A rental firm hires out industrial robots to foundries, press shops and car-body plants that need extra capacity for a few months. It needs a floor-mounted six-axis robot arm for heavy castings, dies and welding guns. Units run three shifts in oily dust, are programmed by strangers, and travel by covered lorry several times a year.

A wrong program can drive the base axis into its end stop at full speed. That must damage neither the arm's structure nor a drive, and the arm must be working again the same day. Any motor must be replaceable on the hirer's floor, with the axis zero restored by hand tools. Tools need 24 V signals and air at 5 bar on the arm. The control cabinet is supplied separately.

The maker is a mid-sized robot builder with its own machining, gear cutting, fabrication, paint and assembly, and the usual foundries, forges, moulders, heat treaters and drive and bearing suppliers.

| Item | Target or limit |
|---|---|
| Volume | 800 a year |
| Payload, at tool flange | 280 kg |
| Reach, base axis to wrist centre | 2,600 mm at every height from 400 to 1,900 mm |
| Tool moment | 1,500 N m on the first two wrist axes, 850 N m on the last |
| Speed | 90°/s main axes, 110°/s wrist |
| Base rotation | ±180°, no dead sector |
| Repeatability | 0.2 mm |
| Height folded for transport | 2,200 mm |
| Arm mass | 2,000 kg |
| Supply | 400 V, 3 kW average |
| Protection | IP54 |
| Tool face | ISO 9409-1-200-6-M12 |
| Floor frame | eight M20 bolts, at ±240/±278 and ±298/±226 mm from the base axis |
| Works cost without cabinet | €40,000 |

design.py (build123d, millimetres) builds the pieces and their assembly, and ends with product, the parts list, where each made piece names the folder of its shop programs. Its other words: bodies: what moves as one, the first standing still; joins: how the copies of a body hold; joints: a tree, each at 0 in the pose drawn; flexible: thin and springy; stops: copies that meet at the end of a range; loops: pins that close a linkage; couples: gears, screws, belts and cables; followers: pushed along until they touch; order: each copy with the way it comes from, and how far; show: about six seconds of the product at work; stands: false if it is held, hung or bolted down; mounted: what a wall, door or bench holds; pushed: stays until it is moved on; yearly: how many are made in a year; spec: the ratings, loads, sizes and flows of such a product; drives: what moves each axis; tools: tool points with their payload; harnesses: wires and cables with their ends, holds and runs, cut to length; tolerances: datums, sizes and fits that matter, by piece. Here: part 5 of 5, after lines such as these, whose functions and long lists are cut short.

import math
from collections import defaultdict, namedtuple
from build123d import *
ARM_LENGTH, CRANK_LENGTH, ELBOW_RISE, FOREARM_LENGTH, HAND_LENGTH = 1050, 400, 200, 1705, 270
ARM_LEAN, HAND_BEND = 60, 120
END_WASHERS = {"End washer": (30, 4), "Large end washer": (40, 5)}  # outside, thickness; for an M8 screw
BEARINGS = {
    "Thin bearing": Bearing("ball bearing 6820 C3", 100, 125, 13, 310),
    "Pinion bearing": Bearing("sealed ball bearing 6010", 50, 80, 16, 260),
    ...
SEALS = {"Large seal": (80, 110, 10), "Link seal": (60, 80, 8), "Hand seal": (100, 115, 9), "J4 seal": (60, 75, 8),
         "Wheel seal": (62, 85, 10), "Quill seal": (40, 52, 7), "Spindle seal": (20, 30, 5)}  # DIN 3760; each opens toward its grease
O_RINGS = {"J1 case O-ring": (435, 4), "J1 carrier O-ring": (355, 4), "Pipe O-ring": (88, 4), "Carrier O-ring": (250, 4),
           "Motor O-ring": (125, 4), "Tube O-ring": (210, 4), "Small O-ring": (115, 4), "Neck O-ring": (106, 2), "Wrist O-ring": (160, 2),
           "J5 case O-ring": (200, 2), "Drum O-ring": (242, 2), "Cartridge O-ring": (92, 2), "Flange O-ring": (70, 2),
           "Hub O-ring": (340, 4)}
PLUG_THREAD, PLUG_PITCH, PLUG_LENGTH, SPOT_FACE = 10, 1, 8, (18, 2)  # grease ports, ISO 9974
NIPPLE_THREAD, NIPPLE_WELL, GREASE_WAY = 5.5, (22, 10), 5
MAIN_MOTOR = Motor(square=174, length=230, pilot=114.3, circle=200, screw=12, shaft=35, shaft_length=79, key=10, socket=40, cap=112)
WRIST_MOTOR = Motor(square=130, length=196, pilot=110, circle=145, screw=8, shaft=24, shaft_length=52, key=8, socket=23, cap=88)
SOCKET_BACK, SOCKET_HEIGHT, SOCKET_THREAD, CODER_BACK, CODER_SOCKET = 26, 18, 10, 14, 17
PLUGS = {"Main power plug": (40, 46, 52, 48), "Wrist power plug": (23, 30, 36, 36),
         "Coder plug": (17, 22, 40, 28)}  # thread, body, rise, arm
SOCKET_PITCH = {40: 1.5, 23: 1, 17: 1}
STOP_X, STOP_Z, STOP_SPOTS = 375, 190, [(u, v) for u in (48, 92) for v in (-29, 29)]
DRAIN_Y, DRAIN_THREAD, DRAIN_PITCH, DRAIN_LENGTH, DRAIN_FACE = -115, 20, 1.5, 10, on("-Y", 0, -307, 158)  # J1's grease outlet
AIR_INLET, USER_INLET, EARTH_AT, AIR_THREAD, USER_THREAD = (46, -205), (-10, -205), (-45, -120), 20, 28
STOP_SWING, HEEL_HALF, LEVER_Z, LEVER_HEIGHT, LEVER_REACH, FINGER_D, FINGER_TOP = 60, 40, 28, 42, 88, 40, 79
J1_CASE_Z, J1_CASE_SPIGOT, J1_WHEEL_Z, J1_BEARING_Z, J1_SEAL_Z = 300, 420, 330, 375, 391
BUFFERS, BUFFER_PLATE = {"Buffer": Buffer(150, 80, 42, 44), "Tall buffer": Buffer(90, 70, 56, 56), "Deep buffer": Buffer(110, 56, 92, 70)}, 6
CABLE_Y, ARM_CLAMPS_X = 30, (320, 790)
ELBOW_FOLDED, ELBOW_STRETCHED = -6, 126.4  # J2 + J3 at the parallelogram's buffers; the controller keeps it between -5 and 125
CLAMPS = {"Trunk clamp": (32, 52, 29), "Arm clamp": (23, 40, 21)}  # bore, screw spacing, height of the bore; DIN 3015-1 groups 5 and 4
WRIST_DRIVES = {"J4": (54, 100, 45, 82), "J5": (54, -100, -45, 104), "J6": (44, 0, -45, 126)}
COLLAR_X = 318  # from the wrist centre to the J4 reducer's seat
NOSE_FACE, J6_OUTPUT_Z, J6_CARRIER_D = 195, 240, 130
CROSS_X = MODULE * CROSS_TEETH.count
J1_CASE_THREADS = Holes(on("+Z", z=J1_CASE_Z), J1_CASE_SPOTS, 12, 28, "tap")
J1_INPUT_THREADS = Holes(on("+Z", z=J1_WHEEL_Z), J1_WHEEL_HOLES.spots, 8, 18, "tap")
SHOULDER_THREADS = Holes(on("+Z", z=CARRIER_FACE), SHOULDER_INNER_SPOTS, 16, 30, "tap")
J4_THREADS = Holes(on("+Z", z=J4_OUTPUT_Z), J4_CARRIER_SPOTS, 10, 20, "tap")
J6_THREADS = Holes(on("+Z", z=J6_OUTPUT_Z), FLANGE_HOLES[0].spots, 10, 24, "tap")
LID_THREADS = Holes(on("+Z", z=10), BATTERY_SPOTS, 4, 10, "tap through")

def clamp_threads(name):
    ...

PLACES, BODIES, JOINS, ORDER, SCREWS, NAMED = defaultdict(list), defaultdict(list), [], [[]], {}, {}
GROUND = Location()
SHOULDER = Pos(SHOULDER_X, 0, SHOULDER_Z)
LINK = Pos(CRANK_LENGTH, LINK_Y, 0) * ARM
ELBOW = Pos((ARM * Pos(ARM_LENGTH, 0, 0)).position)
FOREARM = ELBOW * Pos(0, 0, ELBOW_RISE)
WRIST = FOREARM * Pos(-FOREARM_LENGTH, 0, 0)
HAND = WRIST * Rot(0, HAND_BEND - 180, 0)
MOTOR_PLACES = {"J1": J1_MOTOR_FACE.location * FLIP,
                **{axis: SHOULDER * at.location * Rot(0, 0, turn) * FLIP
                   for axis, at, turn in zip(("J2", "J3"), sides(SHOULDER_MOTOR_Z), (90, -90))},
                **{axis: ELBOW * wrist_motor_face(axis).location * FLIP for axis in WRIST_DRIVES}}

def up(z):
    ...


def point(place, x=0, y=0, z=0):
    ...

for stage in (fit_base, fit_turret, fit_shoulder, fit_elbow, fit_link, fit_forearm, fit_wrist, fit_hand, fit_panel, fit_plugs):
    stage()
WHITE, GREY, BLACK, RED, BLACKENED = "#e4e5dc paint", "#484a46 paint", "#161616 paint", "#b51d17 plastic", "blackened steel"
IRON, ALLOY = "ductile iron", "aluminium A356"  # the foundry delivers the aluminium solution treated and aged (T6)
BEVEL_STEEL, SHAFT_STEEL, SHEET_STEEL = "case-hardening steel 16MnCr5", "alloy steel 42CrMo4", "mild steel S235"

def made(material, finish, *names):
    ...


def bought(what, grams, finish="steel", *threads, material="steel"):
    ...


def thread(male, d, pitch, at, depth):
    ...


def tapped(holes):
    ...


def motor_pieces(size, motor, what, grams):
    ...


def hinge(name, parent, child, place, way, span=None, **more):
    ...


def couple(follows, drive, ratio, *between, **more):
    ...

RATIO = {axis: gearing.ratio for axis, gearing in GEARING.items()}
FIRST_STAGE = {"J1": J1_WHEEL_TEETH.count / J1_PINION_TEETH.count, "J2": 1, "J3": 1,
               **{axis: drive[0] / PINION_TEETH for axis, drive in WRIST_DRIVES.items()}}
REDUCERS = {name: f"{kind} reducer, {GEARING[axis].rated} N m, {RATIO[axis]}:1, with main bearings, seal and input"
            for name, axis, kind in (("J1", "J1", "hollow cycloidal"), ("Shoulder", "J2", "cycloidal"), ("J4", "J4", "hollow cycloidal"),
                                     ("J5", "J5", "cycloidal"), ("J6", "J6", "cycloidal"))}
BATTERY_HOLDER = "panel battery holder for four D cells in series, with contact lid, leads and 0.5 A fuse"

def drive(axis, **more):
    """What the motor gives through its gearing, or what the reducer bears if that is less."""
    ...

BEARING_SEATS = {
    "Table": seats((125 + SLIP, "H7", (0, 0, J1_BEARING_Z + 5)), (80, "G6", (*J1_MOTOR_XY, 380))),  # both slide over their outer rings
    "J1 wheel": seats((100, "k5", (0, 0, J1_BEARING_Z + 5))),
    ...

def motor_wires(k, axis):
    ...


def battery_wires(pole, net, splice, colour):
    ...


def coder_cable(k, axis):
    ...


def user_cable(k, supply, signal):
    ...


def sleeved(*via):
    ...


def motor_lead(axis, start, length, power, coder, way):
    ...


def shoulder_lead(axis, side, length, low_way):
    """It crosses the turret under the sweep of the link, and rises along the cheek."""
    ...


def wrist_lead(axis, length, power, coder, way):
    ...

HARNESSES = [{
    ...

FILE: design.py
    "runs": [
        {"via": ["main power", 340, [425, -170, 85], [395, -30, 62], "base clamp"], "cover": "ties"},
        {"via": ["wrist power", 295, [435, -110, 75], [405, -15, 45], "base clamp"], "cover": "ties"},
        {"via": ["coders", 260, [430, -60, 100], "base clamp"], "cover": "ties"},
        ["battery", 38, "plus", 53, "minus", 80, [345, 8, 58], "base clamp"],
        ["earth", 480, [485, 105, 115], [435, 0, 138], [440, -150, 130], "main power"],
        ["user in", 325, [430, 160, 75], [390, 40, 58], "base clamp"],
        ["air in", 335, [425, 160, 125], [385, 40, 78], "base clamp"],
        sleeved("base clamp", 975, [120, 8, 40], [15, 2, 100], [0, 0, 190], [0, 0, 400], "pipe clamp"),
        sleeved("pipe clamp", 360, [-35, 45, 800], [-75, 60, 740], [-88, 15, 640], "lead clamp"),
        *motor_lead("J1", "lead clamp", 400, 140, 200, [[-70, -2, 480], [-20, -50, 440], [70, -50, 455]]),
        *shoulder_lead("J2", 1, 815, [[-85, 40, 480], [-60, 130, 490]]),
        *shoulder_lead("J3", -1, 905, [[-65, -10, 465], [-40, -95, 425], [-10, -155, 480]]),
        sleeved("pipe clamp", 235, [-50, 4, 805], "post clamp"),
        sleeved("post clamp", 880, [-290, 5, 690], [-390, 10, 750], [-320, 20, 830], [-245, 30, 905], [-190, 30, 1005], "root clamp"),
        sleeved("root clamp", 475, "fork clamp"),
        sleeved("fork clamp", 558, point(ELBOW, 0, CABLE_Y, -20), point(ELBOW, 170, CABLE_Y, 22), "elbow clamp"),
        *wrist_lead("J4", 330, 105, 110, [(345, -15, 74), (365, -100, 86), (372, -170, 105)]),
        *wrist_lead("J5", 275, 105, 110, [(345, 75, 62), (372, 160, 92)]),
        *wrist_lead("J6", 365, 140, 170, [(335, 85, 74), (315, 170, 115), (292, 205, 185)]),
        ["elbow clamp", 175, "user out"],
        ["elbow clamp", 205, "air out"],
    ],
    "wires": [["PE", "main power.19", "earth.1", "10 mm2 green-yellow"],
              *(wire for k, axis in enumerate(MOTOR_PLACES) for wire in motor_wires(k, axis)),
              *battery_wires(1, "+6V", "plus", "red"), *battery_wires(2, "battery 0V", "minus", "black")],
    "cables": [
        *(coder_cable(k, axis) for k, axis in enumerate(MOTOR_PLACES)),
        user_cable(0, "+24V", "tool input"), user_cable(1, "tool 0V", "tool output"),
        {"kind": "black PU hose 10x6.5", "d": 10, "from": "air in", "to": "air out"},
    ],
}]

product = {
    "name": "Six-axis heavy-payload industrial robot arm with a parallel link",
    "yearly": 800,
    "pieces": {
        **made(IRON, GREY, "Base"),
        **made(IRON, WHITE, "Table", "Turret", "Shoulder plate", "Lower arm", "Crank", "Rear link", "Elbow housing", "Wrist body"),
        **made(SHAFT_STEEL, BLACK, "Stop block"),
        **made(ALLOY, WHITE, "Forearm tube", "Hand housing", "Gear cover"),
        **made("aluminium 6061-T6", WHITE, "Drum cover", "J4 seal plate"),
        **made(SHAFT_STEEL, "steel", "J1 wheel", "J1 pinion", "J4 pinion", "J5 pinion", "J6 pinion", "J4 wheel", "J5 wheel", "J6 wheel",
               "Cross gear", "Quill", "Spindle", "Cross shaft", "Sleeve collar", "Quill collar", "Spindle collar", "Seal sleeve",
               "J4 drive hub", "J5 drive hub", "J6 drive hub"),
        **made(BEVEL_STEEL, "steel", "Large mitre gear", "Small mitre gear"),
        **made(SHAFT_STEEL, BLACKENED, "Elbow pin", "Link pin", "Stop pin", "Stop lever"),
        **made("structural steel S355", "steel", "J4 drive tube", "J5 drive tube", "J6 drive tube"),
        **made("steel C45", "steel", "Cable pipe", "Link spacer", "Cartridge", "Cross spacer", "Wheel carrier"),
        **made("steel C45", BLACKENED, "Tool flange"),
        **made("steel C45", WHITE, "Wrist adapter"),
        **made("structural steel S355", WHITE, "Stop dog"),
        **made("stainless steel 304", "steel", "Elbow shim", "Link shim"),
        **made("card", "card", "Gear cover gasket"),  # oil-proof gasket paper
        **made(SHEET_STEEL, GREY, "Connector panel"),
        **made(SHEET_STEEL, BLACK, "Cable guard", "Window cover"),
        **made(SHEET_STEEL, WHITE, "Harness post", "Harness hanger", "User plate", "Arm cover"),
        **motor_pieces("Main", MAIN_MOTOR, "AC servo motor 400 V 5.5 kW, 40 N m and 25 A lasting to 1300 rpm, 115 N m peak, "
                       "4000 rpm short-time, with 50 N m brake and absolute encoder", (25600, 10000, 2400, 900)),
        **motor_pieces("Wrist", WRIST_MOTOR, "AC servo motor 400 V 2.7 kW, 12 N m and 7.5 A lasting to 2100 rpm, 46 N m peak, "
                       "4000 rpm short-time, with 15 N m brake and absolute encoder", (8500, 3800, 1300, 500)),
        "J1 reducer case": bought(REDUCERS["J1"], 55000, BLACK, *tapped(J1_CASE_THREADS)),
        "J1 reducer carrier": bought(REDUCERS["J1"], 72000),
        "J1 reducer input": bought(REDUCERS["J1"], 5000, "steel", *tapped(J1_INPUT_THREADS)),
        "Shoulder reducer case": bought(REDUCERS["Shoulder"], 33000, BLACK),
        "Shoulder reducer carrier": bought(REDUCERS["Shoulder"], 75000, "steel", *tapped(SHOULDER_THREADS)),
        "Shoulder reducer input gear": bought(REDUCERS["Shoulder"], 1800),
        "J4 reducer case": bought(REDUCERS["J4"], 10500, BLACK),
        "J4 reducer carrier": bought(REDUCERS["J4"], 12000, "steel", *tapped(J4_THREADS)),
        "J4 reducer input": bought(REDUCERS["J4"], 800),
        "J5 reducer case": bought(REDUCERS["J5"], 7000, BLACK),
        "J5 reducer carrier": bought(REDUCERS["J5"], 12000),
        "J5 reducer input": bought(REDUCERS["J5"], 1000),
        "J6 reducer case": bought(REDUCERS["J6"], 4200, BLACK),
        "J6 reducer carrier": bought(REDUCERS["J6"], 5500, "steel", *tapped(J6_THREADS)),
        "J6 reducer input": bought(REDUCERS["J6"], 400),
        **{f"{name} {side} ring": bought(f"{b.kind}, {b.bore} x {b.outside} x {b.width}", b.grams / 2)
           for name, b in BEARINGS.items() for side in ("inner", "outer")},
        **{name: bought(f"rotary shaft seal DIN 3760, {bore} x {outside} x {width}", round((outside ** 2 - bore ** 2) * width / 750),
                        "black rubber", material="rubber NBR") for name, (bore, outside, width) in SEALS.items()},
        **{name: {"bought": f"ORING {bore}x{cord}"} for name, (bore, cord) in O_RINGS.items()},
        **{name: bought(f"hardened shaft end washer, 8.4 x {d} x {t}", round(d * d * t / 175)) for name, (d, t) in END_WASHERS.items()},
        "Tube washer": {"bought": "ISO7089 M12", "finish": BLACKENED},  # 300 HV
        "Small thrust washer": bought("hardened support washer DIN 988, 20 x 28 x 2", 5),
        "Quill washer": bought("shim ring DIN 988, 35 x 45 x 2", 10),
        "Large thrust washer": bought("bronze thrust washer, 35 x 65 x 1.5", 31, "bronze", material="bronze"),
        "Circlip": {**bought("circlip DIN 471, 50 x 2", 10, BLACKENED, material="spring steel"), "flexible": True},
        "Short key": bought("parallel key DIN 6885 A 6 x 6 x 14", 4),
        "Dowel": {"bought": "ISO2338 12x30"},
        "Diamond pin": bought("hardened diamond locating pin, 12 x 30", 22),
        "Earth nut": {"bought": "ISO4032 M8"},
        "Earth washer": bought("serrated lock washer DIN 6798 A 8.4", 1, "zinc steel"),
        "Grease nipple": bought("grease nipple DIN 71412 A, M10 x 1", 7, "zinc steel",
                                thread(True, PLUG_THREAD, PLUG_PITCH, GROUND, NIPPLE_THREAD)),
        "Taper plug": bought("taper plug DIN 906, M10 x 1, coated with sealant", 4, BLACKENED,
                             thread(True, PLUG_THREAD, PLUG_PITCH, GROUND, PLUG_LENGTH)),
        "Drain plug": bought("taper plug DIN 906, M20 x 1.5, coated with sealant", 20, BLACKENED,
                             thread(True, DRAIN_THREAD, DRAIN_PITCH, GROUND, DRAIN_LENGTH)),
        "Grease plug": bought("screw plug ISO 9974-4, M10 x 1, with captive NBR seal", 8, BLACKENED,
                              thread(True, PLUG_THREAD, PLUG_PITCH, GROUND, PLUG_LENGTH)),
        **{name + part: bought(f"polyurethane stop buffer {length} x {width} x {height}, 95 Shore A, bonded to a steel plate",
                               round(length * width * grams), finish, material=material)
           for name, (length, width, height, _) in BUFFERS.items()
           for part, grams, finish, material in (("", 0.0012 * (height - BUFFER_PLATE), "black rubber", "rubber"),
                                                 (" plate", 0.0078 * BUFFER_PLATE, BLACKENED, "steel"))},
        "Rating plate": bought("self-adhesive anodised rating plate, 66 x 58 x 0.8", 8, "aluminium", material="aluminium"),
        "Warning plate": bought("self-adhesive warning plate, 60 x 32 x 0.8: brake comes off with motor, secure arm and tool first", 4,
                                "#f2c400 paint", material="aluminium"),
        "Grommet": bought("rubber cable sleeve grommet for a 25 hole", 14, "black rubber", material="rubber"),
        **{name: bought(f"split aluminium clamp DIN 3015-1, {CLAMPS[name][0]} bore, padded, tapped M6",
                        4 * CLAMPS[name][0], "aluminium", *tapped(clamp_threads(name)), material="aluminium")
           for name in CLAMPS},
        **{name: bought(f"angled circular motor connector M{size[0]}", 5 * size[1], BLACK,
                        thread(False, size[0], SOCKET_PITCH[size[0]], GROUND, SOCKET_THREAD - 1), material="zinc")
           for name, size in PLUGS.items()},
        "Power inlet": bought("heavy-duty bulkhead connector, size 24 B, 18 poles and earth, 40 A 690 V", 320,
                              "aluminium", material="aluminium"),
        "Coder inlet": bought("heavy-duty bulkhead connector, size 16 B, 40 poles 10 A", 240, "aluminium", material="aluminium"),
        "Air port": bought("bulkhead air fitting M20 x 1.5, for a 10 mm hose", 60, "brass", thread(True, AIR_THREAD, 1.5, GROUND, 16), material="brass"),
        "Air port nut": bought("lock nut M20 x 1.5", 8, "brass", thread(False, AIR_THREAD, 1.5, up(5), 5), material="brass"),
        "User socket": bought("circular panel socket, 24 poles", 70, "aluminium", thread(True, USER_THREAD, 1.5, GROUND, 16),
                              material="aluminium"),
        "User socket nut": bought("lock nut M28 x 1.5", 11, "brass", thread(False, USER_THREAD, 1.5, up(5), 5), material="brass"),
        "Battery box": bought(BATTERY_HOLDER, 140, "black plastic", *tapped(LID_THREADS), material="ABS"),
        "Battery lid": bought(BATTERY_HOLDER, 40, "black plastic", material="ABS"),
        "Cell": bought("alkaline D cell LR20 1.5 V, encoder backup", 140),
        **{name: {"bought": size, "finish": BLACKENED} for name, size in SCREWS.items()},
    },
    "bodies": dict(BODIES),
    "joins": JOINS,
    "tolerances": BEARING_SEATS,
    "joints": [
        hinge("J1", "base", "turret", GROUND, "+Z", [-185, 185]),
        hinge("J2", "turret", "lower arm", SHOULDER, "-Y", [ARM_LEAN - 75, ARM_LEAN + 76]),
        # J3 is the forearm's angle to the floor. It has this range only together with J2, as far as the elbow's allows
        hinge("J3", "turret", "crank", SHOULDER, "+Y", [-134, 90]),
        hinge("elbow", "lower arm", "forearm", ELBOW, "+Y", [ELBOW_FOLDED, ELBOW_STRETCHED]),
        hinge("link pivot", "crank", "link", LINK, "+Y", [-ELBOW_STRETCHED, -ELBOW_FOLDED]),
        hinge("J4", "forearm", "wrist", WRIST * Pos(COLLAR_X, 0, 0), "+X", [-360, 360]),
        hinge("J5", "wrist", "hand", WRIST, "+Y", [-125 - HAND_BEND, 125 - HAND_BEND]),
        hinge("J6", "hand", "flange", HAND * Pos(J6_OUTPUT_Z, 0, 0), "+X", [-360, 360]),
        hinge("stop lever", "base", "stop lever", Pos(STOP_X, 0, STOP_Z + LEVER_Z), "+Z", [-STOP_SWING, STOP_SWING]),
        hinge("J1 gear", "turret", "J1 gear", up(J1_WHEEL_Z), "+Z"),
        hinge("J1 rotor", "turret", "J1 rotor", MOTOR_PLACES["J1"], "-Z"),
        *[hinge(f"{axis} rotor", "turret", f"{axis} rotor", MOTOR_PLACES[axis], "+Z") for axis in ("J2", "J3")],
        *[hinge(f"{axis} rotor", "forearm", f"{axis} rotor", MOTOR_PLACES[axis], "-Z") for axis in WRIST_DRIVES],
        *[hinge(f"{axis} shaft", "forearm", f"{axis} shaft", FOREARM, "+X") for axis in WRIST_DRIVES],
        hinge("J5 input", "wrist", "J5 input", WRIST, "+Y"),
        hinge("first cross shaft", "wrist", "first cross shaft", WRIST, "-Y"),
        hinge("second cross shaft", "hand", "second cross shaft", HAND * Pos(CROSS_X, 0, 0), "-Y"),
        hinge("J6 input", "hand", "J6 input", HAND * Pos(NOSE_FACE, 0, 0), "+X"),
    ],
    "stops": [{"joint": "elbow", "at": ELBOW_FOLDED, "between": [NAMED["folding buffer"], "Crank-1"]},
              {"joint": "elbow", "at": ELBOW_STRETCHED, "between": [NAMED["stretching buffer"], "Elbow housing-1"]},
              {"joint": "elbow", "at": ELBOW_STRETCHED, "between": [NAMED["link buffer"], "Rear link-1"]},
              *[{"joint": "stop lever", "at": side * STOP_SWING, "between": ["Stop lever-1", "Stop block-1"]} for side in (1, -1)]],
    "followers": [{"joint": "stop lever", "between": ["Stop lever-1", "Stop dog-1"], "pushed": True}],
    "loops": [{"between": ["link", "forearm"], "at": point(LINK, ARM_LENGTH), "axis": [0, 1, 0]}],
    "couples": [
        couple("J1 gear", "J1", RATIO["J1"], "J1 reducer input-1", "J1 reducer carrier-1", unit=True),
        couple("J1 rotor", "J1 gear", -FIRST_STAGE["J1"], "J1 pinion-1", "J1 wheel-1"),
        *[couple(f"{axis} rotor", axis, RATIO[axis], NAMED[f"{axis} pinion"], NAMED[f"{axis} reducer"][0], unit=True)
          for axis in ("J2", "J3")],
        # The wrist is a differential: the J5 and J6 trains also take up the turns of the axes before them. Each ratio is given
        # with those axes at rest
        couple("J4 shaft", "J4", RATIO["J4"], "J4 reducer input-1", "J4 reducer carrier-1", unit=True),
        couple("J5 input", "J5", RATIO["J5"], "J5 reducer input-1", "J5 reducer case-1", unit=True),
        couple("J5 shaft", "J5 input", -1, "Large mitre gear-1", "Large mitre gear-2"),
        couple("J6 input", "J6", RATIO["J6"], "J6 reducer input-1", "J6 reducer carrier-1", unit=True),
        couple("second cross shaft", "J6 input", -1, "Small mitre gear-3", "Small mitre gear-4"),
        couple("first cross shaft", "second cross shaft", -1, "Cross gear-1", "Cross gear-2"),
        couple("J6 shaft", "first cross shaft", -1, "Small mitre gear-1", "Small mitre gear-2"),
        *[couple(f"{axis} rotor", f"{axis} shaft", -FIRST_STAGE[axis], f"{axis} pinion-1", f"{axis} wheel-1") for axis in WRIST_DRIVES],
    ],
    "drives": [*map(drive, ("J1", "J2", "J3", "J4")), drive("J5", **{"with": "J4"}),
               drive("J6", **{"with": "J5"})],  # J6's motor turns with J4 as well
    "tools": [{"on": "Tool flange-1", "at": point(HAND, HAND_LENGTH), "payload_kg": 280}],
    "harnesses": HARNESSES,
    "order": ORDER[0],
    "show": [
        {"move": {"J2": 60, "J3": 10, "J5": -120}, "seconds": 1.4},
        {"move": {"J1": 50, "J2": 100, "J3": -30, "J5": -180, "J6": 90}, "seconds": 1.3},
        {"move": {"J1": -45, "J2": 70, "J3": 15, "J4": 90, "J5": -90, "J6": -90}, "seconds": 1.8},
        {"move": {"J1": 0, "J2": 0, "J3": 0, "J4": 0, "J5": 0, "J6": 0}, "seconds": 1.6},
    ],
    "stands": False,
    "mounted": ["Base-1"],
    "spec": {"grams": 1760000, "volts": 400, "watts": 3000, "ip": 54,
             "flows": [{"of": "air", "bar": 5, "in": point(PLACES["Air port"][1], z=8), "out": point(PLACES["Air port"][0], z=8),
                        "bore": 6}]},
}
